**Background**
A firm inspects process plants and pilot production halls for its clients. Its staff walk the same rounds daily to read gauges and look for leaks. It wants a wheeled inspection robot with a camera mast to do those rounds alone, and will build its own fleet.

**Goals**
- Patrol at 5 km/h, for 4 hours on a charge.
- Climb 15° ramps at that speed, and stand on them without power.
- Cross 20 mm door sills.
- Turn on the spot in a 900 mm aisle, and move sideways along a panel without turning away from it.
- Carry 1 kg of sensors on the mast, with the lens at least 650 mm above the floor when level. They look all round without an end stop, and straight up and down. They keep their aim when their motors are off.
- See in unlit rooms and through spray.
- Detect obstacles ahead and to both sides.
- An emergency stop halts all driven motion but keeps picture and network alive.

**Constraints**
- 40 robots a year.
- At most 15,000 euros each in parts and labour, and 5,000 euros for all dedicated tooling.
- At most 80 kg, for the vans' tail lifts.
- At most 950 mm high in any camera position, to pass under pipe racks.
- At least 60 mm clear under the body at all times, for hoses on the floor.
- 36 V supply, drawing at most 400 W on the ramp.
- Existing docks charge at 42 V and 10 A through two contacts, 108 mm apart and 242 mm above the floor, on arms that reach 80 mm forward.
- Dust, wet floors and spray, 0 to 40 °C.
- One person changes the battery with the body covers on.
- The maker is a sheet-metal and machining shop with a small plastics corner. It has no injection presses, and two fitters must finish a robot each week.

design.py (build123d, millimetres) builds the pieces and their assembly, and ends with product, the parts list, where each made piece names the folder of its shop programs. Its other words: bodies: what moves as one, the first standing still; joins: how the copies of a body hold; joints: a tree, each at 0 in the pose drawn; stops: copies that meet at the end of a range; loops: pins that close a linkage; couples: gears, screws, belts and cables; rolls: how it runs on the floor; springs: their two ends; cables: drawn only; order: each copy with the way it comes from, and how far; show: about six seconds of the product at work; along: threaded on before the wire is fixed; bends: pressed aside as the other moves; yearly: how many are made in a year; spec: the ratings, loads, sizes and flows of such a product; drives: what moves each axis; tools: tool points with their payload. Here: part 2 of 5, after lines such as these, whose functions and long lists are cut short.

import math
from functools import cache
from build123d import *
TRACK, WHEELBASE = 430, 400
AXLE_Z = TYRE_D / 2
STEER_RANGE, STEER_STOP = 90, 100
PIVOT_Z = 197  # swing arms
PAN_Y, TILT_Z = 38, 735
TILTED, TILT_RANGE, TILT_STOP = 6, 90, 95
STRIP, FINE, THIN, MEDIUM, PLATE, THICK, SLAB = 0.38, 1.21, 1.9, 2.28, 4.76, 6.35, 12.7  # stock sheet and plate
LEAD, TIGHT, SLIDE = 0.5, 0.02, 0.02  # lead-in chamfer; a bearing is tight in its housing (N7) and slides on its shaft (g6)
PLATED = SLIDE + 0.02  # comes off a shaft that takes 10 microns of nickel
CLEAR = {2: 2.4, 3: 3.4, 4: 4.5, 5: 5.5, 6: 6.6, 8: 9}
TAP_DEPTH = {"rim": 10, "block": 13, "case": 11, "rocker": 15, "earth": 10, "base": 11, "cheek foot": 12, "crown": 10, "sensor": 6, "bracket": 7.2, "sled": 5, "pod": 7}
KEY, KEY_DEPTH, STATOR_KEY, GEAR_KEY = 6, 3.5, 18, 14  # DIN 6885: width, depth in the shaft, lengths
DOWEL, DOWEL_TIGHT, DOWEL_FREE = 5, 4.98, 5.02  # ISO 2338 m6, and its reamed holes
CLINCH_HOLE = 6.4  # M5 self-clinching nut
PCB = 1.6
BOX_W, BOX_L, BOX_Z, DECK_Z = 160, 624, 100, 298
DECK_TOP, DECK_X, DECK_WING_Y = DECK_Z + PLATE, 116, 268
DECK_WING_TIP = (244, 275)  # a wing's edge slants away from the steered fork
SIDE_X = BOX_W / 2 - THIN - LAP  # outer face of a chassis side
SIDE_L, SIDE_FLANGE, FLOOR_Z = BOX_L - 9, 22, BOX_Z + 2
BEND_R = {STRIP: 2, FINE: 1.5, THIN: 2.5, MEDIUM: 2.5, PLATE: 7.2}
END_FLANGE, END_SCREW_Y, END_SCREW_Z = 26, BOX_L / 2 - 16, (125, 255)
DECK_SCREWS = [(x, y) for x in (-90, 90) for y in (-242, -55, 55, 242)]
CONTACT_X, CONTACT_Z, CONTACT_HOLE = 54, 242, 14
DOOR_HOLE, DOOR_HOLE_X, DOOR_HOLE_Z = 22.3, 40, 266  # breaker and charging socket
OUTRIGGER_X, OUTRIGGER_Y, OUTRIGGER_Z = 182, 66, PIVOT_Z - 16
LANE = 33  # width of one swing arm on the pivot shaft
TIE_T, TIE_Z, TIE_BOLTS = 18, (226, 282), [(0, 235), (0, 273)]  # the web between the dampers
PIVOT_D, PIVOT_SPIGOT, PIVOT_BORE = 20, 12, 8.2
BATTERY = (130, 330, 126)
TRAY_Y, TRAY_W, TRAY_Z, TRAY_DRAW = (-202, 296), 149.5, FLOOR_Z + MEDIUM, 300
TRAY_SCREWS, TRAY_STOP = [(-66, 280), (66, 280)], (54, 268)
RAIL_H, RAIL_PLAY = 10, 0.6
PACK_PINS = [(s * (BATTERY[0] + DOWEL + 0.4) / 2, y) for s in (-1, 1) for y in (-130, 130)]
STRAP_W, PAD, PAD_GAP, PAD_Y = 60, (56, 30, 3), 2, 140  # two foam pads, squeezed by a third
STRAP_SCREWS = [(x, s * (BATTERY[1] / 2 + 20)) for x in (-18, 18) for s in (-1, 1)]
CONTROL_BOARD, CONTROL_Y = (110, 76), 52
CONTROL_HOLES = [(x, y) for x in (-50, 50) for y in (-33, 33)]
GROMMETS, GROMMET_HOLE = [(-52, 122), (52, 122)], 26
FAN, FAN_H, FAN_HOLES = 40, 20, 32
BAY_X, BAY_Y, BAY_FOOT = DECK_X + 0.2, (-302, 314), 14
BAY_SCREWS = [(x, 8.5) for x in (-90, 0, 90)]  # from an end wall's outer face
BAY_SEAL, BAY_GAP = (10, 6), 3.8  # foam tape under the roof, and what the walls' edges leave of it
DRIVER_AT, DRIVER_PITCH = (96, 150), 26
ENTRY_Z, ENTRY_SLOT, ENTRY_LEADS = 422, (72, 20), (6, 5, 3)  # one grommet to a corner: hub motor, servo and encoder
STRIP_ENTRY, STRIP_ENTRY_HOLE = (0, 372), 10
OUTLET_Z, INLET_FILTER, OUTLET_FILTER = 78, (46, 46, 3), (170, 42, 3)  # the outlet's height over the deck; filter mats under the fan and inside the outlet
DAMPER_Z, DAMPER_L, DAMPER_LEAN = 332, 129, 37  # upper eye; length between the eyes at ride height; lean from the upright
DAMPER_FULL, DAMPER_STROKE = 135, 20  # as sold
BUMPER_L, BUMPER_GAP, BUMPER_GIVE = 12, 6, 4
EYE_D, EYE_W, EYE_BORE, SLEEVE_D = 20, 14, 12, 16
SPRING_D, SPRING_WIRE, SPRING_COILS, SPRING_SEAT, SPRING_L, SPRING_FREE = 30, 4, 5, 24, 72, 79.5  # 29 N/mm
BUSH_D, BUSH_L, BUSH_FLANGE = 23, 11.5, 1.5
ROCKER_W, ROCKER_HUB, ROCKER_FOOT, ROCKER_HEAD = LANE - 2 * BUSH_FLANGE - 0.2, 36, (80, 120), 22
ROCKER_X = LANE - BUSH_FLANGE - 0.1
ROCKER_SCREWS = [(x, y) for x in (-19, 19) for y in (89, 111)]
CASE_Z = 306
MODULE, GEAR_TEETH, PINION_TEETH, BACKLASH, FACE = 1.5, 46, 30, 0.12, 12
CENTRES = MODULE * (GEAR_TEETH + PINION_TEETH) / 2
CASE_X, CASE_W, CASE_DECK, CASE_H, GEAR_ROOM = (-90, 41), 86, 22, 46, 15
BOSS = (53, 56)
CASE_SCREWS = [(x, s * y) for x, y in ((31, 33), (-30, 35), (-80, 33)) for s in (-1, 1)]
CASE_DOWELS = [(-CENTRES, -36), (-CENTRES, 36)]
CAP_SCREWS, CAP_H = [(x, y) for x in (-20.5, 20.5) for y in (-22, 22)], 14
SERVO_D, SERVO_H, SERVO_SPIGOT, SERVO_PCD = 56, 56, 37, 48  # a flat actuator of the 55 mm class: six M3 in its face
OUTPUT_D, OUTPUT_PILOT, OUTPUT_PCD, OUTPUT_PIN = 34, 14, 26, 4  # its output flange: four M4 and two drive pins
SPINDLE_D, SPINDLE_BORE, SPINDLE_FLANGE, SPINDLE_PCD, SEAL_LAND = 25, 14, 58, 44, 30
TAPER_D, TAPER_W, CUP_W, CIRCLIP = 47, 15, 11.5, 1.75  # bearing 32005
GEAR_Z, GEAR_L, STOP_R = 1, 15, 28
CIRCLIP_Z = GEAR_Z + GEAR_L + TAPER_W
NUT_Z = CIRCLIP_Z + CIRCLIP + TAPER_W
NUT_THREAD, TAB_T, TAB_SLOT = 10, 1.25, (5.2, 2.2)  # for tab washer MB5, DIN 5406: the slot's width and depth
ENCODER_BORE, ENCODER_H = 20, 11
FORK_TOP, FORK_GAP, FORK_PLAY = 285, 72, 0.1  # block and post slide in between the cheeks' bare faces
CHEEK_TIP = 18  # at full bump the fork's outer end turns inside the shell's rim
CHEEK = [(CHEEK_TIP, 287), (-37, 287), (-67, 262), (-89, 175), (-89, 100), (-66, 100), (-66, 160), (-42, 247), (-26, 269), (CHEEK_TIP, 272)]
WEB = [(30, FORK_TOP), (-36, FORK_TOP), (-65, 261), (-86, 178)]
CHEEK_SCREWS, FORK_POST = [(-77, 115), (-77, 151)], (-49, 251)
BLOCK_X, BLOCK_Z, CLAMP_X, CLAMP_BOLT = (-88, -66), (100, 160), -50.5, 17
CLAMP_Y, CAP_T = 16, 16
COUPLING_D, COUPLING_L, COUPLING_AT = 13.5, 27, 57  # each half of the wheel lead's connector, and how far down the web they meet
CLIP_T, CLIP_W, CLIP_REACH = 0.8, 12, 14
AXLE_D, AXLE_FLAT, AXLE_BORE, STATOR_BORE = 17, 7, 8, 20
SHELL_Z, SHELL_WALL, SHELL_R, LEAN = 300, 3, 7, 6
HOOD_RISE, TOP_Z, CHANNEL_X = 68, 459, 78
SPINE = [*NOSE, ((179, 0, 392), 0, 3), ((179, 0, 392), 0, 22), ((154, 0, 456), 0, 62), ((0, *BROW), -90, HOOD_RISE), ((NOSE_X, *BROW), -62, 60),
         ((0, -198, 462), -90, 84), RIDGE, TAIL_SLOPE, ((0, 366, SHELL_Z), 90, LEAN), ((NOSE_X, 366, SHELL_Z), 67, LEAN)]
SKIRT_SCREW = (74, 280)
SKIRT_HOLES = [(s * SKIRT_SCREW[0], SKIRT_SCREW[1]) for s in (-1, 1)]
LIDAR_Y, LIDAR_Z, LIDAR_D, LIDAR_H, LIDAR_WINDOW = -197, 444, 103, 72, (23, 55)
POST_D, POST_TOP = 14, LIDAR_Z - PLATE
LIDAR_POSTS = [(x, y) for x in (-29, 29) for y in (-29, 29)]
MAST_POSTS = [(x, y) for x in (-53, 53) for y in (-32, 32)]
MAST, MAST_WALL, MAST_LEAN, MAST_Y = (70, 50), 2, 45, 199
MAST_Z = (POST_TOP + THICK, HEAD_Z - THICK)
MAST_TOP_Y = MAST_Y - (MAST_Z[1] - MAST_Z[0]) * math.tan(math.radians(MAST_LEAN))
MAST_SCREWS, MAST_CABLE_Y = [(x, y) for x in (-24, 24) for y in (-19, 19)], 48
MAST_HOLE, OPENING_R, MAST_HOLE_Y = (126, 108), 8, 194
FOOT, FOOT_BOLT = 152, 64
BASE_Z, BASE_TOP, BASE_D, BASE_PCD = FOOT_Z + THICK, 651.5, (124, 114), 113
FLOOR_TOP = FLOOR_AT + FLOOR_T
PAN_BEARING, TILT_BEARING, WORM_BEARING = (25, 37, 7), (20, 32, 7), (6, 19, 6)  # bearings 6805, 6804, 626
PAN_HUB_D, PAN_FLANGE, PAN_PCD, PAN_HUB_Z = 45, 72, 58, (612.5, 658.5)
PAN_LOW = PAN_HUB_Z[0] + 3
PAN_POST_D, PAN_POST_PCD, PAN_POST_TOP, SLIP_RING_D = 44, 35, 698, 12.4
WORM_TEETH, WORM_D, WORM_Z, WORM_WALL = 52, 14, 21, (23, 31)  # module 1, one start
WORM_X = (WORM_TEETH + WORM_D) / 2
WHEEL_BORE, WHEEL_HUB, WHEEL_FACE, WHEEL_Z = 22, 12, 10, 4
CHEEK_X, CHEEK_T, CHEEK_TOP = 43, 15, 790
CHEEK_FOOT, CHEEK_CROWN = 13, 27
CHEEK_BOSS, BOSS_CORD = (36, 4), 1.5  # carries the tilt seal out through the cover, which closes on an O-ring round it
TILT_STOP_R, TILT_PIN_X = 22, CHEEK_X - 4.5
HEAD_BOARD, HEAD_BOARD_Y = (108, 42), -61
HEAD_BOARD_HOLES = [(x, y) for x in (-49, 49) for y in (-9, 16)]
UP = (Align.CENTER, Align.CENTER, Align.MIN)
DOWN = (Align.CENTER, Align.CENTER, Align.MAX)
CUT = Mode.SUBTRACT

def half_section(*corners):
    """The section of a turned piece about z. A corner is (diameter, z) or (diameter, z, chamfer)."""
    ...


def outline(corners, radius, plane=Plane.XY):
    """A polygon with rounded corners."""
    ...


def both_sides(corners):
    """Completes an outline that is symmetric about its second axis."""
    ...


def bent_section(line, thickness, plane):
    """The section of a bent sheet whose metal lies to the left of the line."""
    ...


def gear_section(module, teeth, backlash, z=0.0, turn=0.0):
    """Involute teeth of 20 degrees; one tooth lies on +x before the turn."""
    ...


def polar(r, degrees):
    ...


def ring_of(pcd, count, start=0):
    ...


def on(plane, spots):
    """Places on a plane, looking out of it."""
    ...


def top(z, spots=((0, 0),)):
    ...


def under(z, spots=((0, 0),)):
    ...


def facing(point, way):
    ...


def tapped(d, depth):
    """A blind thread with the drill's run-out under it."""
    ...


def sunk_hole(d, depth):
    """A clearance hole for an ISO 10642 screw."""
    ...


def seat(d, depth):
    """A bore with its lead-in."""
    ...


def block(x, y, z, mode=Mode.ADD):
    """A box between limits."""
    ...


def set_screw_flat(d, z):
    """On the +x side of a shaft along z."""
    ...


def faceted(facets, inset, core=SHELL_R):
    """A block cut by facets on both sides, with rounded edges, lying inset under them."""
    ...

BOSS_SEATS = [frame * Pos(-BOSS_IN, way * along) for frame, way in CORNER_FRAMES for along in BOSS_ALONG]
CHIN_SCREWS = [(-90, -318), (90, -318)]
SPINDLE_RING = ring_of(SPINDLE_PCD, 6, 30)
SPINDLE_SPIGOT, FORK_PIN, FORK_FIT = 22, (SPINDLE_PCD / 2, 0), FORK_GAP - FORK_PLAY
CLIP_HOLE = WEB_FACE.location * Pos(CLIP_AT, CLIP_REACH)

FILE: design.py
def make_fork_web():
    with BuildPart() as web:
        extrude(bent_section(WEB, PLATE, Plane.XZ), FORK_GAP / 2, both=True)
        fillet(web.edges().filter_by(Axis.Z).group_by(Axis.X)[-1], WEB[0][0] - CHEEK_TIP)
        with Locations((0, 0, FORK_TOP)):
            Hole(SPINDLE_SPIGOT / 2 + 0.15, PLATE)
        with Locations(*top(FORK_TOP, SPINDLE_RING)):
            Hole(CLEAR[6] / 2, PLATE)
        with Locations(*top(FORK_TOP, [FORK_PIN])):
            Hole(DOWEL_FREE / 2, PLATE)
        with Locations(CLIP_HOLE):
            Hole(2, PLATE)
    return web.part


def make_wheel_socket():
    """On the lead from the driver; it passes the spindle's bore"""
    with BuildPart() as socket:
        revolve(half_section((10, 0, LEAD), (COUPLING_D, 0), (COUPLING_D, COUPLING_L, 2.5), (0, COUPLING_L), (0, 10), (10, 10)), Axis.Z)
        block((0, 6), (-1.1, 1.1), (0, 10), CUT)
    return socket.part


def make_wheel_plug():
    """On the hub motor's lead"""
    with BuildPart() as plug:
        revolve(half_section((0, -COUPLING_L), (COUPLING_D, -COUPLING_L, 2.5), (COUPLING_D, 0), (10, 0), (10, 9.5, LEAD), (0, 9.5)), Axis.Z)
        block((0, 5.8), (-1, 1), (0, 9))
    return plug.part


def make_clip():
    """A P-clip round x, with its screw at +y."""
    r = COUPLING_D / 2 + CLIP_T
    with BuildPart() as clip:
        block((-CLIP_W / 2, CLIP_W / 2), (0, CLIP_REACH + 5), (0, 2 * CLIP_T))
        with Locations((0, 0, r)):
            Cylinder(r, CLIP_W, rotation=(0, 90, 0))
            Cylinder(COUPLING_D / 2, CLIP_W, rotation=(0, 90, 0), mode=CUT)
        with Locations((0, CLIP_REACH)):
            Hole(CLEAR[4] / 2)
    return clip.part


def make_fork_cheek():
    with BuildPart() as cheek:
        with BuildSketch() as face:
            Polygon(*CHEEK, align=None)
            fillet(face.vertices().filter_by(lambda v: v.X < 0 and v.Y > 150), 20)
            fillet(face.vertices().filter_by(lambda v: v.X > 0 or v.Y < 101), 4)
            with Locations(*CHEEK_SCREWS, FORK_POST):
                Circle(CLEAR[6] / 2, mode=CUT)
        extrude(amount=PLATE)
    return cheek.part


def make_fork_post():
    """Ties the cheeks together and keeps the wheel's cable off the tyre."""
    with BuildPart() as post:
        revolve(half_section((0, 0), (11, 0, LEAD), (11, FORK_FIT, LEAD), (0, FORK_FIT)), Axis.Z)
        with Locations(*under(0), *top(FORK_FIT)):
            tapped(6, 12)
    return post.part


CLAMP_MID = (BLOCK_X[1] + CLAMP_X) / 2
CLAMP_BOLTS, CAP_HOLES = ([(x, s * CLAMP_BOLT) for s in (-1, 1)] for x in (CLAMP_MID, 0))
BLOCK_HOLES = [facing((x, s * FORK_FIT / 2, z - AXLE_Z), (0, s, 0)) for x, z in CHEEK_SCREWS for s in (-1, 1)]
CABLE_SLOT = COUPLING_D + 0.5  # the hub motor's plug passes through it


def make_axle_block():
    """The axle lies in its groove at z = 0; the cable turns up in the slot behind."""
    low, high = (z - AXLE_Z for z in BLOCK_Z)
    with BuildPart() as body:
        block(BLOCK_X, (-FORK_FIT / 2, FORK_FIT / 2), (low, high))
        chamfer(body.edges().group_by(Axis.X)[0], LEAD)
        block((BLOCK_X[1], CLAMP_X), (1 - AXLE_FLAT, CLAMP_Y), (low, -low))
        with BuildSketch(Plane.YZ.offset(BLOCK_X[1])):
            with Locations((-10, 0)):
                SlotCenterToCenter(20, AXLE_D)
        extrude(amount=20, mode=CUT)
        with BuildSketch(Plane.YZ.offset(BLOCK_X[0])):
            with Locations((0, high / 2)):
                SlotCenterToCenter(high, CABLE_SLOT, rotation=90)
        extrude(amount=BLOCK_X[1] - BLOCK_X[0], mode=CUT)
        with Locations(*on(Plane.XZ, CLAMP_BOLTS)):
            Hole(4)
        with Locations(*BLOCK_HOLES):
            tapped(6, TAP_DEPTH["block"])
    return body.part


def make_axle_cap():
    """Presses on the axle's flat; its bolts take 12 N m."""
    with BuildPart() as cap:
        with BuildSketch():
            RectangleRounded(CLAMP_X - BLOCK_X[1] - 0.5, 2 * (AXLE_Z - BLOCK_Z[0]), 2)
            with Locations(*CAP_HOLES):
                Circle(CLEAR[8] / 2, mode=CUT)
        extrude(amount=CAP_T)
    return cap.part


# ================================================================ Steering drive
SERVO_HOLES, OUTPUT_RING, OUTPUT_PINS = ring_of(SERVO_PCD, 6, 30), ring_of(OUTPUT_PCD, 4, 45), ring_of(OUTPUT_PCD, 2)
SERVO_RING = [(x - CENTRES, y) for x, y in SERVO_HOLES]
SPINDLE_FOOT = FORK_TOP - CASE_Z
GEAR_KEY_Z, FLANGE_T, OUTPUT_Z = GEAR_Z + GEAR_L / 2, 7, GEAR_Z + GEAR_L - CASE_DECK
GEAR, GEAR_KEYWAY = (GEAR_TEETH, SPINDLE_D, 35, GEAR_L), 2.8  # teeth, bore, hub and length
PINION = (PINION_TEETH, OUTPUT_PILOT, OUTPUT_D, GEAR_L)
CIRCLIP_GROOVE, STOP_GROOVE = (49.5, CIRCLIP + 0.1), (5.6, 4)  # DIN 472: diameter and width; the stop pin's run: width and depth
TAB_SLOT_Z = (NUT_Z - 3.2, NUT_Z + NUT_THREAD + 3)


def make_spindle():
    shoulder, tip, d = SPINDLE_FOOT + FLANGE_T, CASE_H + CAP_H + ENCODER_H + 1, SPINDLE_D - PLATED
    with BuildPart() as spindle:
        revolve(half_section((SPINDLE_BORE, SPINDLE_FOOT - 4, 2.5), (SPINDLE_SPIGOT, SPINDLE_FOOT - 4, LEAD), (SPINDLE_SPIGOT, SPINDLE_FOOT), (SPINDLE_FLANGE, SPINDLE_FOOT, LEAD),
                             (SPINDLE_FLANGE, shoulder, LEAD), (SEAL_LAND, shoulder), (SEAL_LAND, GEAR_Z, LEAD), (d, GEAR_Z), (d, NUT_Z - 3.5), (22.6, NUT_Z - 3.5), (22.6, NUT_Z - 0.5),
                             (d, NUT_Z - 0.5), (d, NUT_Z + NUT_THREAD, 1.2), (ENCODER_BORE - PLATED, NUT_Z + NUT_THREAD), (ENCODER_BORE - PLATED, tip, LEAD), (SPINDLE_BORE, tip, 1.5)), Axis.Z)
        for width, depth, length, z in ((KEY, KEY_DEPTH, GEAR_KEY, GEAR_KEY_Z), (*TAB_SLOT, TAB_SLOT_Z[1] - TAB_SLOT_Z[0], sum(TAB_SLOT_Z) / 2)):
            with BuildSketch(Plane.YZ.offset(SPINDLE_D / 2 - depth)):
                with Locations((0, z)):
                    SlotOverall(length, width, rotation=90)
            extrude(amount=5, mode=CUT)
        for spots, hole in ((SPINDLE_RING, 6), ([FORK_PIN], DOWEL_TIGHT)):
            with Locations(*top(shoulder, spots)):
                Hole(hole / 2, FLANGE_T)
    return spindle.part


def spur_gear(teeth, bore, hub, length):
    with BuildPart() as gear:
        extrude(gear_section(MODULE, teeth, BACKLASH), FACE)
        Cylinder(hub / 2, length, align=UP)
        with Locations(*top(length), *under(0)):
            seat(bore, length)
    return gear.part


def make_steering_gear():
    with BuildPart() as gear:
        add(spur_gear(*GEAR))
        block((0, SPINDLE_D / 2 + GEAR_KEYWAY), (-KEY / 2, KEY / 2), (0, GEAR_L), CUT)
        with Locations((STOP_R, 0, FACE)):  # stop pin
            Hole(DOWEL_TIGHT / 2, FACE)
    return gear.part


def make_steering_pinion():
    """Sits on the pilot and the drive pins of the servo's flange."""
    with BuildPart() as pinion:
        add(spur_gear(*PINION))
        with Locations(*OUTPUT_PINS):
            Hole((OUTPUT_PIN + SLIDE) / 2)
        with Locations(*under(0, OUTPUT_RING)):
            sunk_hole(4, GEAR_L)
    return pinion.part


def make_gear_case():
    with BuildPart() as case:
        extrude(outline([(CASE_X[0], -CASE_W / 2), (CASE_X[1], -CASE_W / 2), (CASE_X[1], CASE_W / 2), (CASE_X[0], CASE_W / 2)], 10), CASE_DECK)
        with BuildSketch():
            RectangleRounded(*BOSS, 6)
        extrude(amount=CASE_H)
        with BuildSketch():
            Circle(MODULE * (GEAR_TEETH + 2) / 2 + 1)
            with Locations((-CENTRES, 0)):
                Circle(SERVO_PCD / 2 + 5)
        extrude(amount=GEAR_ROOM, mode=CUT)
        with BuildSketch(Plane.XY.offset(GEAR_ROOM)):  # the stop pin runs in this groove
            with BuildLine(mode=Mode.PRIVATE) as run:
                CenterArc((0, 0), STOP_R, -STEER_STOP, 2 * STEER_STOP)
            SlotArc(run.edges()[0], STOP_GROOVE[0])
        extrude(amount=STOP_GROOVE[1], mode=CUT)
        with Locations((0, 0, CASE_H)):
            seat(TAPER_D - TIGHT, CASE_H)
        with Locations((0, 0, CIRCLIP_Z + CIRCLIP / 2)):
            Cylinder(CIRCLIP_GROOVE[0] / 2, CIRCLIP_GROOVE[1], mode=CUT)
        with Locations((-CENTRES, 0, CASE_DECK)):
            seat(SERVO_SPIGOT, CASE_DECK)
        for spots, d in ((CASE_SCREWS, CLEAR[6]), (CASE_DOWELS, DOWEL_FREE)):
            with Locations(*top(CASE_DECK, spots)):
                Hole(d / 2, CASE_DECK)
        with Locations(*under(GEAR_ROOM, SERVO_RING)):
            sunk_hole(3, CASE_DECK - GEAR_ROOM)
        with Locations(*top(CASE_H, CAP_SCREWS)):
            tapped(3, TAP_DEPTH["case"])
    return case.part


def make_bearing_cap():
    """Covers the locknut and carries the encoder; it lifts off over the encoder's ring."""
    with BuildPart() as cap:
        with BuildSketch():
            RectangleRounded(*BOSS, 6)
        extrude(amount=CAP_H)
        Cylinder(TAPER_D / 2 - 0.2, 1.2, align=DOWN)
        with Locations(*under(-1.2)):
            Hole(22, CAP_H - 1.3)
            Hole(15.5, CAP_H + 2)
        with Locations(*top(CAP_H, CAP_SCREWS)):
            Hole(CLEAR[3] / 2, CAP_H)
    return cap.part


def make_servo_case():
    """Planetary reducer below, flat motor above; z = 0 is the mounting face."""
    with BuildPart() as case:
        revolve(half_section((0, -4), (SERVO_SPIGOT - 0.03, -4, LEAD), (SERVO_SPIGOT - 0.03, 0), (SERVO_D, 0, LEAD), (SERVO_D, 28), (SERVO_D - 2, 28), (SERVO_D - 2, 30), (SERVO_D, 30),
                             (SERVO_D, SERVO_H, 2), (0, SERVO_H)), Axis.Z)
        block((-9, 9), (0, SERVO_D / 2 + 4), (36, 50))  # cable outlet
        with Locations(*under(-4)):
            Hole(OUTPUT_D / 2 + 0.05, 14)
        with Locations(*under(0, SERVO_HOLES)):
            Hole(1.5, 7)
    return case.part


def make_servo_shaft():
    """The reducer's output flange, with its pilot and drive pins."""
    with BuildPart() as shaft:
        revolve(half_section((0, OUTPUT_Z - 3), (OUTPUT_PILOT - SLIDE, OUTPUT_Z - 3, LEAD), (OUTPUT_PILOT - SLIDE, OUTPUT_Z), (OUTPUT_D, OUTPUT_Z), (OUTPUT_D, 9.9), (0, 9.9)), Axis.Z)
        with Locations(*top(OUTPUT_Z, OUTPUT_PINS)):
            Cylinder(OUTPUT_PIN / 2, 4, align=DOWN)
        with Locations(*under(OUTPUT_Z, OUTPUT_RING)):
            Hole(2, 8)
    return shaft.part


def make_encoder_case():
    with BuildPart() as case:
        with BuildSketch():
            RectangleRounded(*BOSS, 6)
            with Locations(*CAP_SCREWS):
                Circle(CLEAR[3] / 2, mode=CUT)
        extrude(amount=2)
        revolve(half_section((0, 0), (44, 0), (44, ENCODER_H, 1), (0, ENCODER_H)), Axis.Z)
        Hole(15.1)
    return case.part


def make_taper_cup():
    """Bearing 32005; the cup's back lies on z = 0."""
    with BuildPart() as cup:
        revolve(half_section((37.5, 0), (TAPER_D, 0, LEAD), (TAPER_D, CUP_W), (44.1, CUP_W)), Axis.Z)
    return cup.part


def make_taper_cone():
    """With its rollers and cage as one ring"""
    with BuildPart() as cone:
        revolve(half_section((SPINDLE_D, 0), (29.5, 0), (29.5, 2), (38.5, 2), (43.9, CUP_W), (37, 12.3), (37, TAPER_W), (SPINDLE_D, TAPER_W, LEAD)), Axis.Z)
    return cone.part


def make_locknut():
    """KM5, M25 x 1.5."""
    with BuildPart() as nut:
        revolve(half_section((SPINDLE_D, 0), (32, 0), (38, 2), (38, 7, LEAD), (SPINDLE_D, 7)), Axis.Z)
        with PolarLocations(19, 4):
            Box(4, 5, 16, mode=CUT)
    return nut.part


def make_tab_washer():
    """MB5: its inner tab lies in the spindle's slot, and one outer tab is bent into a slot of the nut."""
    with BuildPart() as washer:
        with BuildSketch():
            Circle(16)
            with PolarLocations(18, 13, 180):
                Rectangle(5, 4)
            Circle(SPINDLE_D / 2, mode=CUT)
            with Locations((SPINDLE_D / 2, 0)):
                Rectangle(4, 5)
        extrude(amount=TAB_T)
        block((-18.5, -17.2), (-2, 2), (0, 6))
    return washer.part


def make_circlip():
    """DIN 472, 47 x 1.75."""
    with BuildPart() as clip:
        with BuildSketch():
            Circle(49.4 / 2)
            with Locations((0.7, 0)):
                Circle(21, mode=CUT)
            with Locations((24, 0)):
                Rectangle(12, 10, mode=CUT)
        extrude(amount=CIRCLIP)
    return clip.part


# ================================================================ Suspension
ROCKER_ON_PLATE = [(x, WHEELBASE / 2 - y) for x, y in ROCKER_SCREWS]
ROCKER_TOP = CASE_Z - SLAB - PIVOT_Z
ROCKER_HOLES, ROCKER_WINDOW = top(ROCKER_TOP, [(x, -y) for x, y in ROCKER_SCREWS]), (-43, 8)
EARTH_AT = (102, ROCKER_TOP - 10)  # from the pivot; the outer of the two holes takes the screw
EARTH_HOLES = {s: facing((s * ROCKER_X, -EARTH_AT[0], EARTH_AT[1]), (s, 0, 0)) for s in (-1, 1)}
LOWER_EYE = Pos(-LANE / 2, 0, DAMPER_Z - PIVOT_Z) * Rot(-DAMPER_LEAN, 0, 0) * Pos(0, 0, -DAMPER_L)  # on the rocker; z runs up the damper
EYE_POCKET, EYE_POCKET_R, EYE_POCKET_Z = (EYE_W + 0.4, 34), 6, (-EYE_D / 2 - 1, 17)
STROKE_IN, STROKE_OUT = BUMPER_GAP + BUMPER_GIVE, DAMPER_FULL - DAMPER_L


def swing(stroke):
    """How far the arm rises, and how far the damper turns on it, when the damper shortens by so much."""
    def angles(length):
        a, b = DAMPER_Z - PIVOT_Z, math.hypot(LOWER_EYE.position.Y, LOWER_EYE.position.Z)
        return [math.degrees(math.acos((b * b + p * p - q * q) / (2 * b * p))) for p, q in ((a, length), (length, a))]

    return [round(before - after, 2) for before, after in zip(angles(DAMPER_L), angles(DAMPER_L - stroke))]


(BUMP, EYE_IN), (DROOP, EYE_OUT) = swing(STROKE_IN), swing(-STROKE_OUT)  # the wheel rises 25 and drops 15


def make_swing_plate():
    """Closes the gear case and reaches back to the rocker; turned over, it serves the other hand."""
    near, far = (WHEELBASE / 2 - y for y in ROCKER_FOOT[::-1])
    corners = [(CASE_X[0], -CASE_W / 2), (CASE_X[1], -CASE_W / 2), (CASE_X[1], CASE_W / 2), (ROCKER_X, near), (ROCKER_X, far), (-ROCKER_X, far), (CASE_X[0], CASE_W / 2)]
    with BuildPart() as plate:
        extrude(outline(corners, 10), SLAB / 2, both=True)
        for spots, d in (([(0, 0)], TAPER_D), (CASE_SCREWS, 6), (CASE_DOWELS, DOWEL_TIGHT), (ROCKER_ON_PLATE, CLEAR[8])):
            with Locations(*spots):
                Hole(d / 2)
    return plate.part


def make_rocker():
    """Pivots about x, and rises round the damper's lower eye to the swing plate; the wheel lies toward -y."""
    (near, far), hub, neck = ROCKER_FOOT, ROCKER_HUB / 2, ROCKER_TOP - ROCKER_HEAD
    side, inner = Plane.YZ.offset(-ROCKER_X), ROCKER_W - ROCKER_X
    with BuildPart() as rocker:
        with BuildSketch(side) as arm:
            Polygon((hub, -hub - 4), (hub, hub - 2), (-50, 26), (-86, 53), (-near, neck), (-near, ROCKER_TOP), (-far, ROCKER_TOP), (-far, neck), (-107, 30), (-86, 2), align=None)
            fillet(arm.vertices().filter_by(lambda v: v.X > 0), hub - 1)
            fillet(arm.vertices().filter_by(lambda v: v.X < -40 and v.Y < neck - 1), 10)
            with Locations(ROCKER_WINDOW):
                SlotOverall(38, 14.4, rotation=-11, mode=CUT)
        extrude(amount=ROCKER_W)
        block((inner, ROCKER_X), (-far, -near), (neck, ROCKER_TOP))
        with BuildSketch(Plane(LOWER_EYE).offset(EYE_POCKET_Z[0])):
            RectangleRounded(*EYE_POCKET, EYE_POCKET_R)
        extrude(amount=EYE_POCKET_Z[1] - EYE_POCKET_Z[0], mode=CUT)
        with Locations(facing((-ROCKER_X, 0, 0), (-1, 0, 0)), facing((inner, 0, 0), (1, 0, 0))):
            seat(BUSH_D, ROCKER_W)
        with Locations(LOWER_EYE * Rot(0, 90, 0)):
            Cylinder(EYE_BORE / 2 - 0.01, ROCKER_W, mode=CUT)
        with Locations(*ROCKER_HOLES):
            tapped(8, TAP_DEPTH["rocker"])
        with Locations(*EARTH_HOLES.values()):
            tapped(5, TAP_DEPTH["earth"])
    return rocker.part


def make_pivot_shaft():
    d, spigot, inner, outer = PIVOT_D - 0.03, PIVOT_SPIGOT - 0.03, 0.3 - PLATE, 2 * LANE + PLATE - 0.3
    with BuildPart() as shaft:
        revolve(half_section((PIVOT_BORE, inner), (spigot, inner, LEAD), (spigot, 0), (d, 0, LEAD), (d, 2 * LANE, LEAD), (spigot, 2 * LANE), (spigot, outer, LEAD), (PIVOT_BORE, outer)), Axis.Z)
    return shaft.part


SHORT_SLEEVE = (LANE - EYE_W) / 2 - 0.1
SLEEVE_SPIGOT = LANE - SHORT_SLEEVE


def make_long_sleeve():
    """Spans from outrigger to tie plate; each of its spigots takes a damper's upper eye and a short sleeve."""
    d, end = EYE_BORE - PLATED, 2 * LANE
    with BuildPart() as sleeve:
        revolve(half_section((6.4, 0), (d, 0, 0.3), (d, SLEEVE_SPIGOT), (SLEEVE_D, SLEEVE_SPIGOT), (SLEEVE_D, end - SLEEVE_SPIGOT), (d, end - SLEEVE_SPIGOT), (d, end, 0.3), (6.4, end)), Axis.Z)
    return sleeve.part


def make_short_sleeve():
    bore = EYE_BORE + 0.1
    with BuildPart() as sleeve:
        revolve(half_section((bore, 0), (SLEEVE_D, 0, LEAD), (SLEEVE_D, SHORT_SLEEVE, LEAD), (bore, SHORT_SLEEVE)), Axis.Z)
    return sleeve.part


UPPER_SEAT, ROD_THREAD = SPRING_SEAT + SPRING_L, 14
DAMPER_TUBE = UPPER_SEAT - BUMPER_L - BUMPER_GAP
GUIDE_Z, PISTON_L = DAMPER_TUBE - 10, 6


def make_damper_body():
    """z = 0 is the lower eye, which lies along x. The rod's guide has a rubber rebound stop, which isn't drawn"""
    floor = GUIDE_Z - PISTON_L - DAMPER_STROKE
    with BuildPart() as body:
        revolve(half_section((0, 7), (13, 7), (13, 15), (22, 17), (22, SPRING_SEAT - 4), (SPRING_D, SPRING_SEAT - 4), (SPRING_D, SPRING_SEAT), (21, SPRING_SEAT), (21, DAMPER_TUBE, 1),
                             (8.1, DAMPER_TUBE), (8.1, GUIDE_Z), (16.1, GUIDE_Z), (16.1, floor), (0, floor)), Axis.Z)
        Cylinder(EYE_D / 2, EYE_W, rotation=(0, 90, 0))
        Cylinder(EYE_BORE / 2 + 0.03, EYE_W, rotation=(0, 90, 0), mode=CUT)
    return body.part


def make_damper_rod():
    """With its piston, in the body's coordinates."""
    piston, tip = GUIDE_Z - STROKE_OUT, UPPER_SEAT + ROD_THREAD
    with BuildPart() as rod:
        revolve(half_section((0, piston - PISTON_L), (16, piston - PISTON_L), (16, piston), (8, piston), (8, tip, 0.8), (0, tip)), Axis.Z)
    return rod.part


def make_bump_stop():
    """Sits on the rod under the upper seat; the damper's tube squeezes it by a third at full bump."""
    low = UPPER_SEAT - BUMPER_L
    with BuildPart() as stop:
        revolve(half_section((7.8, low), (16, low), (19, low + 5), (19, UPPER_SEAT), (7.8, UPPER_SEAT)), Axis.Z)
    return stop.part


def make_damper_eye():
    """Screws onto the rod and is the spring's upper seat."""
    deep = UPPER_SEAT + ROD_THREAD + 3
    with BuildPart() as eye:
        revolve(half_section((8, UPPER_SEAT), (SPRING_D, UPPER_SEAT), (SPRING_D, UPPER_SEAT + 5), (13, UPPER_SEAT + 10), (13, DAMPER_L - 7), (0, DAMPER_L - 7), (0, deep), (8, deep)), Axis.Z)
        with Locations((0, 0, DAMPER_L)):
            Cylinder(EYE_D / 2, EYE_W, rotation=(0, 90, 0))
            Cylinder(EYE_BORE / 2 + 0.03, EYE_W, rotation=(0, 90, 0), mode=CUT)
    return eye.part


def make_coil_spring():
    return make_ring(SPRING_D - 2 * SPRING_WIRE, SPRING_D, SPRING_L)


def make_pivot_bush():
    """The flange's underside lies on z = 0."""
    outer = BUSH_D + 0.06  # oversize as sold, for an H7 bore
    with BuildPart() as bush:
        revolve(half_section((PIVOT_D + 0.02, BUSH_FLANGE - BUSH_L), (outer, BUSH_FLANGE - BUSH_L, 0.4), (outer, 0), (30, 0), (30, BUSH_FLANGE), (PIVOT_D + 0.02, BUSH_FLANGE, LEAD)), Axis.Z)
    return bush.part


# ================================================================ Chassis
END_SCREWS = [(y, z) for y in (-END_SCREW_Y, END_SCREW_Y) for z in END_SCREW_Z]
PIVOT_AT, DAMPER_AT = (0, PIVOT_Z), (0, DAMPER_Z)
TIE_HOLES = [([PIVOT_AT], PIVOT_SPIGOT), ([DAMPER_AT], CLEAR[6]), (TIE_BOLTS, CLEAR[8])]


def make_chassis_side():
    with BuildPart() as side:
        extrude(bent_section([(SIDE_X, BOX_Z), (SIDE_X, DECK_Z - MEDIUM), (SIDE_X + SIDE_FLANGE, DECK_Z - MEDIUM)], MEDIUM, Plane.XZ), SIDE_L / 2, both=True)
        with Locations(*on(Plane.YZ.offset(SIDE_X), END_SCREWS)):
            Hole(CLINCH_HOLE / 2, MEDIUM)
        with Locations(*top(DECK_Z, DECK_SCREWS[4:])):
            Hole(CLINCH_HOLE / 2, MEDIUM)
    return side.part


def make_chassis_floor():
    with BuildPart() as floor:
        with BuildSketch():
            Rectangle(2 * (SIDE_X - MEDIUM), SIDE_L)
            with Locations(*TRAY_SCREWS):
                Circle(CLEAR[4] / 2, mode=CUT)
            with Locations(TRAY_STOP):
                Circle(CLINCH_HOLE / 2, mode=CUT)
            with GridLocations(1, SIDE_L - 60, 1, 2):  # drains
                Circle(2, mode=CUT)
        extrude(amount=MEDIUM)
    return floor.part


def make_outrigger():
    """Welded to a chassis side from the floor to the deck's flange, so that these take its loads in their planes"""
    flat, knee = OUTRIGGER_X - PLATE - BEND_R[PLATE], DECK_Z - 5
    plan = [(SIDE_X, -OUTRIGGER_Y), (OUTRIGGER_X, -OUTRIGGER_Y), (OUTRIGGER_X, OUTRIGGER_Y), (SIDE_X, OUTRIGGER_Y)]
    with BuildPart() as rigger:
        extrude(bent_section(plan, PLATE, Plane.XY.offset(BOX_Z)), knee - BOX_Z, dir=(0, 0, 1))
        extrude(outline([(SIDE_X + 12, BOX_Z), (flat - 22, OUTRIGGER_Z), (200, OUTRIGGER_Z), (200, BOX_Z)], 0, Plane.XZ), 80, both=True, mode=CUT)
        extrude(outline(both_sides([(50, knee), (14, DAMPER_Z + 13)]), 0, Plane.YZ.offset(OUTRIGGER_X)), PLATE, dir=(-1, 0, 0))
        with Locations(*on(Plane.XZ, [(122, 236)])):
            Hole(26)
        for spots, d in TIE_HOLES:
            with Locations(*on(Plane.YZ.offset(OUTRIGGER_X), spots)):
                Hole(d / 2, PLATE)
    return rigger.part


def make_tie_plate():
    """Holds the outer ends of the pivot shaft and of the dampers' sleeve, and carries the skirt"""
    ear, ear_z = SKIRT_SCREW
    corners = [(18, OUTRIGGER_Z), (30, ear_z - 22), (ear + 10, ear_z - 9), (ear + 10, ear_z + 9), (28, ear_z + 16), (14, DAMPER_Z + 13)]
    with BuildPart() as plate:
        extrude(outline(both_sides(corners), 8), PLATE, dir=(0, 0, 1))
        for spots, d in (*TIE_HOLES, (SKIRT_HOLES, 4)):
            with Locations(*spots):
                Hole(d / 2)
    return plate.part


TIE_WINDOW = (46, 16)


def make_tie_web():
    """Bolted between outrigger and tie plate, along z: the three take the wheels' side loads"""
    with BuildPart() as web:
        block((-TIE_T / 2, TIE_T / 2), TIE_Z, (0, 2 * LANE))
        with BuildSketch(Plane.YZ):
            with Locations((sum(TIE_Z) / 2, LANE)):
                SlotOverall(*TIE_WINDOW, rotation=90)
        extrude(amount=TIE_T, both=True, mode=CUT)
        with Locations(*TIE_BOLTS):
            Hole(CLEAR[8] / 2)
    return web.part


FRONT_FACE = Plane.XZ.offset(BOX_L / 2)


def end_plate():
    """Closes the chassis toward -y; its flanges lap over the sides."""
    x, y = BOX_W / 2, -BOX_L / 2
    with BuildPart() as plate:
        extrude(bent_section([(-x, y + END_FLANGE), (-x, y), (x, y), (x, y + END_FLANGE)], THIN, Plane.XY.offset(BOX_Z)), DECK_Z - BOX_Z - 0.5, dir=(0, 0, 1))
        for limits in ((x - 6, x), (-x, 6 - x)):
            block(limits, (y, 0), (DECK_Z - 5, DECK_Z), CUT)
        with Locations(*on(Plane.YZ, END_SCREWS[:2])):
            Hole(CLEAR[5] / 2)
    return plate.part


CONTACTS = on(FRONT_FACE, [(-CONTACT_X, CONTACT_Z), (CONTACT_X, CONTACT_Z)])
DOOR_SEATS = on(FRONT_FACE, [(-DOOR_HOLE_X, DOOR_HOLE_Z), (DOOR_HOLE_X, DOOR_HOLE_Z)])


def make_front_plate():
    with BuildPart() as plate:
        add(end_plate())
        with Locations(*CONTACTS):
            Hole(CONTACT_HOLE / 2, THIN)
    return plate.part


def make_battery_door():
    """With the air inlet"""
    with BuildPart() as door:
        add(end_plate())
        with Locations(*DOOR_SEATS):
            Hole(DOOR_HOLE / 2, THIN)
        with BuildSketch(FRONT_FACE):
            with Locations((0, 195)):
                with GridLocations(56, 9, 2, 7):
                    SlotOverall(46, 3.5)
        extrude(amount=-THIN, mode=CUT)
    return door.part


def make_charge_contact():
    with BuildPart() as contact:
        revolve(half_section((0, -18), (6, -18, 0.7), (6, -3), (4.6, -3), (4.6, -1), (6, -1), (6, 0), (14, 0), (14, 3.5, 1.2), (0, 3.5)), Axis.Z)
    return contact.part


BUSH_T = 2.5


def make_contact_bush():
    """One from each side keeps a contact off the plate."""
    with BuildPart() as bush:
        revolve(half_section((6.2, -0.9), (CONTACT_HOLE - 0.3, -0.9), (CONTACT_HOLE - 0.3, 0), (22, 0), (22, BUSH_T, 1), (6.2, BUSH_T)), Axis.Z)
    return bush.part


def make_battery_tray():
    """Slides out at the rear by its hand hole, as far as its slot lets it; the slot is on one side, so it goes in one way only"""
    with BuildPart() as tray:
        with BuildSketch():
            with Locations((0, sum(TRAY_Y) / 2)):
                RectangleRounded(TRAY_W, TRAY_Y[1] - TRAY_Y[0], 3)
            with GridLocations(1, 156, 1, 2):
                RectangleRounded(86, 140, 12, mode=CUT)
            with Locations((0, 242)):
                RectangleRounded(86, 68, 12, mode=CUT)
            with Locations((TRAY_STOP[0], TRAY_STOP[1] - TRAY_DRAW / 2)):
                SlotCenterToCenter(TRAY_DRAW, 7, rotation=90, mode=CUT)
            for spots, d in ((TRAY_SCREWS + STRAP_SCREWS, 4), (PACK_PINS, DOWEL_TIGHT)):
                with Locations(*spots):
                    Circle(d / 2, mode=CUT)
        extrude(amount=PLATE)
    return tray.part


def make_tray_rail():
    """Welded inside a chassis side: it holds the tray's edge down, and its hook is the tray's seat"""
    (front, back), low = TRAY_Y, TRAY_Z + PLATE + RAIL_PLAY
    with BuildPart() as rail:
        extrude(outline([(front - 14, TRAY_Z + 1), (front, TRAY_Z + 1), (front, low), (back - 10, low), (back, low + 3), (back, low + RAIL_H), (front - 14, low + RAIL_H)], 0), PLATE, dir=(0, 0, 1))
    return rail.part


def make_battery_strap():
    """Holds the battery down on its tray"""
    end, high = BATTERY[1] / 2 + 0.5, BATTERY[2] + PAD_GAP
    with BuildPart() as strap:
        extrude(bent_section([(-end - 30, 0), (-end, 0), (-end, high), (end, high), (end, 0), (end + 30, 0)], THIN, Plane.YZ), STRAP_W / 2, both=True)
        with Locations(*top(THIN, STRAP_SCREWS)):
            Hole(CLEAR[4] / 2, THIN)
    return strap.part


# ---- Plugs: width and length of the nose, place of its key, what it is, colour and grams. No plug mates with another kind's socket
PLUG_KINDS = {
    "Main": (10, 21, 0, "2 poles, 60 A", "#e0a020", 12), "Power": (8, 16, 4, "2 poles, 30 A", "#e07020", 6), "Charge": (5, 12, -3, "2 poles, 15 A", "#c0281e", 3),
    "Dock": (6, 11, 3, "2 poles, 15 A", "#7a3a20", 3), "Motor": (12, 20, -6, "3 poles of 30 A and 9 of 2 A", "#202124", 12), "Servo": (10, 14, -4, "3 poles of 10 A and 6 of 1 A", "#24508f", 6),
    "Encoder": (4, 15, 5, "6 poles, 1 A", "#e8e8e0", 2), "Bus": (4, 12, 0, "4 poles, 2 A", "#6a3d9a", 2), "Supply": (7, 10, -2, "3 poles, 9 A", "#2e7d4f", 3),
    "Head": (5, 14, 2, "3 poles, 5 A", "#3aa0c8", 3), "Coil": (5, 7, 0, "2 poles, 3 A", "#808488", 1), "Network": (8, 11.7, 0, "RJ45", "#b4b7c2", 3), "Antenna": (9, 9, 2, "coaxial, FAKRA", "#d8c8a0", 4),
}

# ---- Bought units on the deck: size, screws in the foot, sockets on top, places
UNITS = {
    "Servo driver": ((30, 140, 84), [(0, -77), (0, 77)], [(0, (k - 2) * DRIVER_PITCH, kind) for k, kind in enumerate(("Power", "Motor", "Servo", "Encoder", "Bus"))],
                     [Pos(sx * DRIVER_AT[0], sy * DRIVER_AT[1]) * Rot(0, 0, 90 + 90 * sy) for sx in (1, -1) for sy in (-1, 1)]),
    "Computer": ((124, 140, 52), [(x, y) for x in (-69, 69) for y in (-50, 50)], [(-50, -52, "Network"), (-50, -26, "Network"), (-50, 52, "Bus"), (50, 52, "Supply")], [Pos(0, -70)]),
    "Router": ((84, 50, 26), [(-49, 0), (49, 0)], [(-27, 0, "Network"), (-9, 0, "Network"), (9, 0, "Antenna"), (27, 0, "Supply")], [Pos(0, -261)]),
    "Converter 12 V": ((32, 74, 56), [(0, -44), (0, 44)], [(0, 26, "Power"), (0, -9, "Supply"), (0, 7, "Supply"), (8, -25, "Supply"), (-8, -25, "Supply")], [Pos(95, 0)]),
    "Converter 24 V": ((32, 74, 56), [(0, -44), (0, 44)], [(0, 26, "Power"), (0, -9, "Head")], [Pos(-95, 0)]),
    "Fuse block": ((180, 44, 26), [(-97, 0), (97, 0)], [(x, 0, "Main" if abs(x) < 30 else "Power") for x in (-80, -66, -52, -28, 28, 52, 66, 80)], [Pos(0, 275)]),
    "Contactor": ((46, 50, 56), [(0, -32), (0, 32)], [(-13, -12, "Coil"), (0, 11, "Main")], [Pos(0, 199)]),
    "Charge diode": ((42, 24, 20), [(-27, 0), (27, 0)], [(-14, 0, "Dock"), (0, 0, "Dock"), (14, 0, "Charge")], [Pos(0, 122)]),
}
UNIT_FOOT, SOCKET_H, SOCKET_DEPTH, PLUG_H = 2, 5, 9, 9


def on_units(name, column, z):
    """The places of a unit's screws (column 1) or sockets (column 2), z above the deck."""
    return [Pos(0, 0, DECK_TOP + z) * place * Pos(*spot[:2]) for place in UNITS[name][3] for spot in UNITS[name][column]]


def sockets(name):
    return on_units(name, 2, UNITS[name][0][2] + SOCKET_H)


UNIT_SCREWS = [place for name in UNITS for place in on_units(name, 1, UNIT_FOOT)]
FAN_SCREWS = [(x, LIDAR_Y + y) for x in (-FAN_HOLES / 2, FAN_HOLES / 2) for y in (-FAN_HOLES / 2, FAN_HOLES / 2)]
POSTS = [(x, LIDAR_Y + y) for x, y in LIDAR_POSTS] + [(x, MAST_Y + y) for x, y in MAST_POSTS]
CONTROL_POSTS = [(x, CONTROL_Y + y) for x, y in CONTROL_HOLES]
BAY_ENDS = [Pos(0, BAY_Y[0], DECK_TOP), Pos(0, BAY_Y[1], DECK_TOP) * Rot(0, 0, 180)]
WALL_SCREWS = [end * place for end in BAY_ENDS for place in top(FINE, BAY_SCREWS)]


def plan_of(places):
    return [(p.position.X, p.position.Y) for p in places]


def make_deck():
    """Carries the electronics, the posts and the shell"""
    quarter = [(DECK_X, DECK_WING_Y), DECK_WING_TIP, (171, 326)]
    with BuildPart() as deck:
        extrude(outline(both_sides([(x, -y) for x, y in reversed(quarter)] + quarter), 6), PLATE, dir=(0, 0, 1))
        for spots, d in ((plan_of(UNIT_SCREWS + WALL_SCREWS), 4), (FAN_SCREWS + CONTROL_POSTS, 3), (DECK_SCREWS + CHIN_SCREWS + POSTS + plan_of(BOSS_SEATS), CLEAR[5]),
                         (GROMMETS, GROMMET_HOLE), ([(0, LIDAR_Y)], FAN - 4)):
            with Locations(*spots):
                Hole(d / 2)
    return deck.part


@cache
def under_roof(depth):
    """The room under the spine's roof, so far below it."""
    return faceted(SPINE, SHELL_WALL + depth, SHELL_R + depth)


def make_bay_side():
    """Keeps the tyres' spray off the electronics: it laps over the deck's edge and follows the roof"""
    with BuildPart() as wall:
        extrude(section(under_roof(BAY_GAP), Plane.YZ.offset(BAY_X + FINE), mode=Mode.PRIVATE), FINE, dir=(-1, 0, 0))
        block((0, 2 * BAY_X), BAY_Y, (DECK_TOP, 2 * TOP_Z), Mode.INTERSECT)
        block((BAY_X, BAY_X + FINE), (7 - DECK_WING_Y, DECK_WING_Y - 7), (DECK_Z, DECK_TOP))
        with BuildSketch(Plane.YZ.offset(BAY_X)):
            with Locations((-DRIVER_AT[1], ENTRY_Z), (DRIVER_AT[1], ENTRY_Z)):
                SlotOverall(*ENTRY_SLOT)
        extrude(amount=FINE, mode=CUT)
    return wall.part


BAY_END_H = 110


def bay_end():
    """Stands between the side walls, with its foot toward +y."""
    with BuildPart() as wall:
        extrude(bent_section([(0, BAY_END_H), (0, 0), (BAY_FOOT, 0)], FINE, Plane.YZ), BAY_X, both=True)
        with Locations(*top(FINE, BAY_SCREWS)):
            Hole(CLEAR[4] / 2, FINE)
    return wall.part


def make_bay_front():
    """The light strip's lead passes it"""
    with BuildPart() as wall:
        add(bay_end())
        with Locations(*on(Plane.XZ, [(STRIP_ENTRY[0], STRIP_ENTRY[1] - DECK_TOP)])):
            Hole(STRIP_ENTRY_HOLE / 2, FINE)
    return wall.part


def make_bay_rear():
    """With the air outlet, high up under the tail"""
    with BuildPart() as wall:
        add(bay_end())
        with BuildSketch(Plane.XZ):
            with Locations((0, OUTLET_Z)):
                with GridLocations(56, 9, 3, 4):
                    SlotOverall(46, 3.5)
        extrude(amount=-FINE, mode=CUT)
    return wall.part


def make_bay_seal():
    """Foam tape under the roof, where the walls' edges meet it"""
    width, thickness = BAY_SEAL
    with BuildPart() as seal:
        with BuildSketch(Plane.XY.offset(DECK_TOP + BAY_END_H / 2)):
            with Locations((0, sum(BAY_Y) / 2)):
                for grown, mode in ((width, Mode.ADD), (-width, CUT)):
                    Rectangle(2 * BAY_X + FINE + grown, BAY_Y[1] - BAY_Y[0] - FINE + grown, mode=mode)
        extrude(amount=TOP_Z - DECK_TOP)
        add(under_roof(0), mode=Mode.INTERSECT)
        add(under_roof(thickness), mode=CUT)
    return seal.part


def make_bay_grommet(slot, leads):
    """Slit, so that leads go in with their plugs on; the wall lies on z = 0"""
    with BuildPart() as grommet:
        for grown, z, height in ((0, 0, FINE), (4, -1.5, 1.5), (4, FINE, 1.5)):
            with BuildSketch(Plane.XY.offset(z)):
                RectangleRounded(slot[0] + grown, slot[1] + grown, (slot[1] + grown) / 2 - 0.01)
            extrude(amount=height)
        for k, d in enumerate(leads):
            with Locations(((k - (len(leads) - 1) / 2) * DRIVER_PITCH, 0)):
                Hole(d / 2)
    return grommet.part


def make_post():
    """Four carry the lidar and four the mast"""
    length = POST_TOP - DECK_TOP
    with BuildPart() as post:
        revolve(half_section((0, 0), (POST_D, 0, LEAD), (POST_D, length, LEAD), (0, length)), Axis.Z)
        with Locations(*under(0), *top(length)):
            tapped(5, 14)
    return post.part


LIDAR_SCREWS, LIDAR_LEAD = ring_of(76, 3, -90), (0, 34)


def make_lidar_plate():
    """Lies on the front posts"""
    with BuildPart() as plate:
        Cylinder(50, PLATE, align=UP)
        with Locations(*top(PLATE, LIDAR_POSTS)):
            sunk_hole(5, PLATE)
        for spots, d in ((LIDAR_SCREWS, CLEAR[4]), ([LIDAR_LEAD], 16)):
            with Locations(*spots):
                Hole(d / 2)
    return plate.part


def make_mast_foot():
    """Lies on the rear posts, and passes the opening in the roof"""
    with BuildPart() as foot:
        with BuildSketch():
            RectangleRounded(MAST_HOLE[0] - 3, 86, 8)
            RectangleRounded(56, 56, 12, mode=CUT)
            with Locations(*MAST_POSTS):
                Circle(CLEAR[5] / 2, mode=CUT)
        extrude(amount=THICK)
    return foot.part


MAST_L = (MAST_Z[1] - MAST_Z[0]) / math.cos(math.radians(MAST_LEAN))


def make_mast_tube():
    """Mitred at both ends"""
    with BuildPart() as tube:
        with BuildSketch(Plane.XY.offset(-40)):
            RectangleRounded(*MAST, 2 * MAST_WALL)
            RectangleRounded(*(size - 2 * MAST_WALL for size in MAST), MAST_WALL, mode=CUT)
        extrude(amount=MAST_L + 80)
        for z, keep in ((0, Keep.TOP), (MAST_L, Keep.BOTTOM)):
            split(bisect_by=Plane((0, 0, z), z_dir=(0, *polar(1, 90 - MAST_LEAN))), keep=keep)
    return tube.part


def make_mast_top():
    """Carries the head plate; the head's cables pass its slot"""
    with BuildPart() as plate:
        with BuildSketch():
            RectangleRounded(78, 82, 6)
            with Locations((0, MAST_CABLE_Y - MAST_TOP_Y + 8)):
                SlotCenterToCenter(18, 22, rotation=90, mode=CUT)
            with Locations(*MAST_SCREWS):
                Circle(2.5, mode=CUT)
        extrude(amount=THICK)
    return plate.part


FOOT_BOLTS = [(x, y) for x in (-FOOT_BOLT, FOOT_BOLT) for y in (-FOOT_BOLT, FOOT_BOLT)]
HEAD_PLATE_SCREWS = [(x, y + MAST_TOP_Y - PAN_Y) for x, y in MAST_SCREWS]


def make_head_plate():
    with BuildPart() as plate:
        with BuildSketch():
            RectangleRounded(FOOT, FOOT, 8)
            with Locations((0, 5)):
                SlotCenterToCenter(10, 24, rotation=90, mode=CUT)
            with Locations(*FOOT_BOLTS):
                Circle(CLEAR[6] / 2, mode=CUT)
        extrude(amount=PLATE)
        with Locations(*top(PLATE, HEAD_PLATE_SCREWS)):
            sunk_hole(5, PLATE)
    return plate.part


def bare_board(size, holes):
    with BuildPart() as board:
        with BuildSketch():
            RectangleRounded(*size, 2)
            with Locations(*holes):
                Circle(1.6, mode=CUT)
        extrude(amount=PCB)
    return board.part


def make_control_board():
    """Vehicle controller, CAN transceiver, stop chain and the switches for converters, contactor, fan and light"""
    return bare_board(CONTROL_BOARD, CONTROL_HOLES)


def make_head_board():
    """Controller, two stepper drivers and the switches for lamp and wiper"""
    return bare_board(HEAD_BOARD, HEAD_BOARD_HOLES)


# ================================================================ Head
BASE_RING, POST_RING, HUB_RING = ring_of(BASE_PCD, 4), ring_of(PAN_POST_PCD, 4, 45), ring_of(PAN_PCD, 4, 45)
POST_SPIGOT, PAN_SEAL, BASE_LAND, BASE_LID, PAN_FLANGE_T = 22, (PAN_HUB_D, 62, 8), 4, 10, 6
WHEEL_TOP, GRUB_Z = WHEEL_Z + WHEEL_HUB + WHEEL_FACE, WHEEL_Z + WHEEL_HUB / 2
CHEEK_MID = CHEEK_X + CHEEK_T / 2
CHEEK_FEET = [(x, y) for x in (-CHEEK_MID, CHEEK_MID) for y in (-CHEEK_FOOT, CHEEK_FOOT)]
BRACKET_FEET = [(WORM_X, s * sum(WORM_WALL) / 2) for s in (-1, 1)]
CHEEK_FOOT_HOLES = [facing((s * CHEEK_FOOT, FLOOR_TOP - TILT_Z, CHEEK_T / 2), (0, -1, 0)) for s in (-1, 1)]
CHEEK_CROWN_HOLES = [facing((s * CHEEK_CROWN, CHEEK_TOP - TILT_Z, CHEEK_T / 2 - 1), (0, 1, 0)) for s in (-1, 1)]
CHEEK_W, CHEEK_WINDOW, CHEEK_END, TILT_SEAL = 70, (0, -43), CHEEK_T + CHEEK_BOSS[1], (TILT_BEARING[0], 30, 5)
TILT_STOPS = [polar(TILT_STOP_R, s * (TILT_STOP + math.degrees(math.asin(DOWEL / TILT_STOP_R))) - 90) for s in (-1, 1)]  # the shaft's pin hangs down between them
FLOOR_POCKETS, FLOOR_POCKET_DEPTH, FLOOR_HOLE, POST_FOOT = [(0, -57), (0, 57)], 7, 32, 8
HEAD_POSTS = [(x, HEAD_BOARD_Y + y) for x, y in HEAD_BOARD_HOLES]


def make_head_foot():
    with BuildPart() as foot:
        with BuildSketch():
            RectangleRounded(FOOT, FOOT, 8)
            Circle(POST_SPIGOT / 2, mode=CUT)
            with Locations(*FOOT_BOLTS):
                Circle(CLEAR[6] / 2, mode=CUT)
        extrude(amount=THICK)
        with Locations(*under(0, BASE_RING + POST_RING)):
            sunk_hole(4, THICK)
    return foot.part


def make_pan_base():
    high = BASE_TOP - BASE_Z
    with BuildPart() as base:
        revolve(half_section((104, 0, LEAD), (BASE_D[0], 0), (BASE_D[0], BASE_LAND), (BASE_D[1], high, 1), (PAN_SEAL[1], high, LEAD), (PAN_SEAL[1], high - PAN_SEAL[2]), (54, high - PAN_SEAL[2]),
                             (54, high - BASE_LID), (104, high - BASE_LID)), Axis.Z)
        with Locations(*under(0, BASE_RING)):
            tapped(4, TAP_DEPTH["base"])
    return base.part


def make_pan_post():
    """Stands still; the head turns round it and the slip ring sits in its top."""
    low, step, tip = PAN_LOW - BASE_Z, PAN_HUB_Z[1] - 0.5 - BASE_Z, PAN_POST_TOP - BASE_Z
    wheel, journal = FLOOR_TOP - BASE_Z + WHEEL_TOP, PAN_BEARING[0] - SLIDE
    with BuildPart() as post:
        revolve(half_section((12.5, -4, 1.5), (POST_SPIGOT - 0.04, -4, LEAD), (POST_SPIGOT - 0.04, 0), (PAN_POST_D, 0, LEAD), (PAN_POST_D, POST_FOOT, LEAD), (28.5, POST_FOOT), (28.5, low),
                             (journal, low), (journal, step, LEAD), (WHEEL_BORE - 0.02, step), (WHEEL_BORE - 0.02, wheel - 2.5), (20.4, wheel - 2.5), (20.4, wheel - 0.5), (WHEEL_BORE, wheel - 0.5), (WHEEL_BORE, tip, 0.8), (12.5, tip, LEAD)), Axis.Z)
        set_screw_flat(WHEEL_BORE, FLOOR_TOP - BASE_Z + GRUB_Z)
        with Locations(*top(POST_FOOT, POST_RING)):
            Hole(2, POST_FOOT)
    return post.part


def make_pan_hub():
    high, bore = PAN_HUB_Z[1] - PAN_HUB_Z[0], PAN_BEARING[1] - TIGHT
    with BuildPart() as hub:
        revolve(half_section((33, 0), (PAN_HUB_D, 0, 1), (PAN_HUB_D, high - PAN_FLANGE_T), (PAN_FLANGE - 0.04, high - PAN_FLANGE_T, LEAD), (PAN_FLANGE - 0.04, high, LEAD), (bore, high, LEAD), (bore, 3), (33, 3)), Axis.Z)
        with Locations(*top(high, HUB_RING)):
            Hole(2, PAN_FLANGE_T)
    return hub.part


def spacer(bore, outer, length):
    with BuildPart() as ring:
        revolve(half_section((bore, 0), (outer, 0, 0.3), (outer, length, 0.3), (bore, length)), Axis.Z)
    return ring.part


PAN_SPAN = PAN_HUB_Z[1] - PAN_LOW - 2 * PAN_BEARING[2]


def make_bearing_spacer():
    return spacer(32, PAN_BEARING[1] - 0.1, PAN_SPAN)


def make_post_spacer():
    """Between the inner rings, so that the nut clamps these without loading the balls."""
    return spacer(PAN_BEARING[0] + 0.1, 28.5, PAN_SPAN)


def make_wheel_spacer():
    return spacer(WHEEL_BORE + 0.1, 28, FLOOR_TOP + WHEEL_Z - PAN_HUB_Z[1])
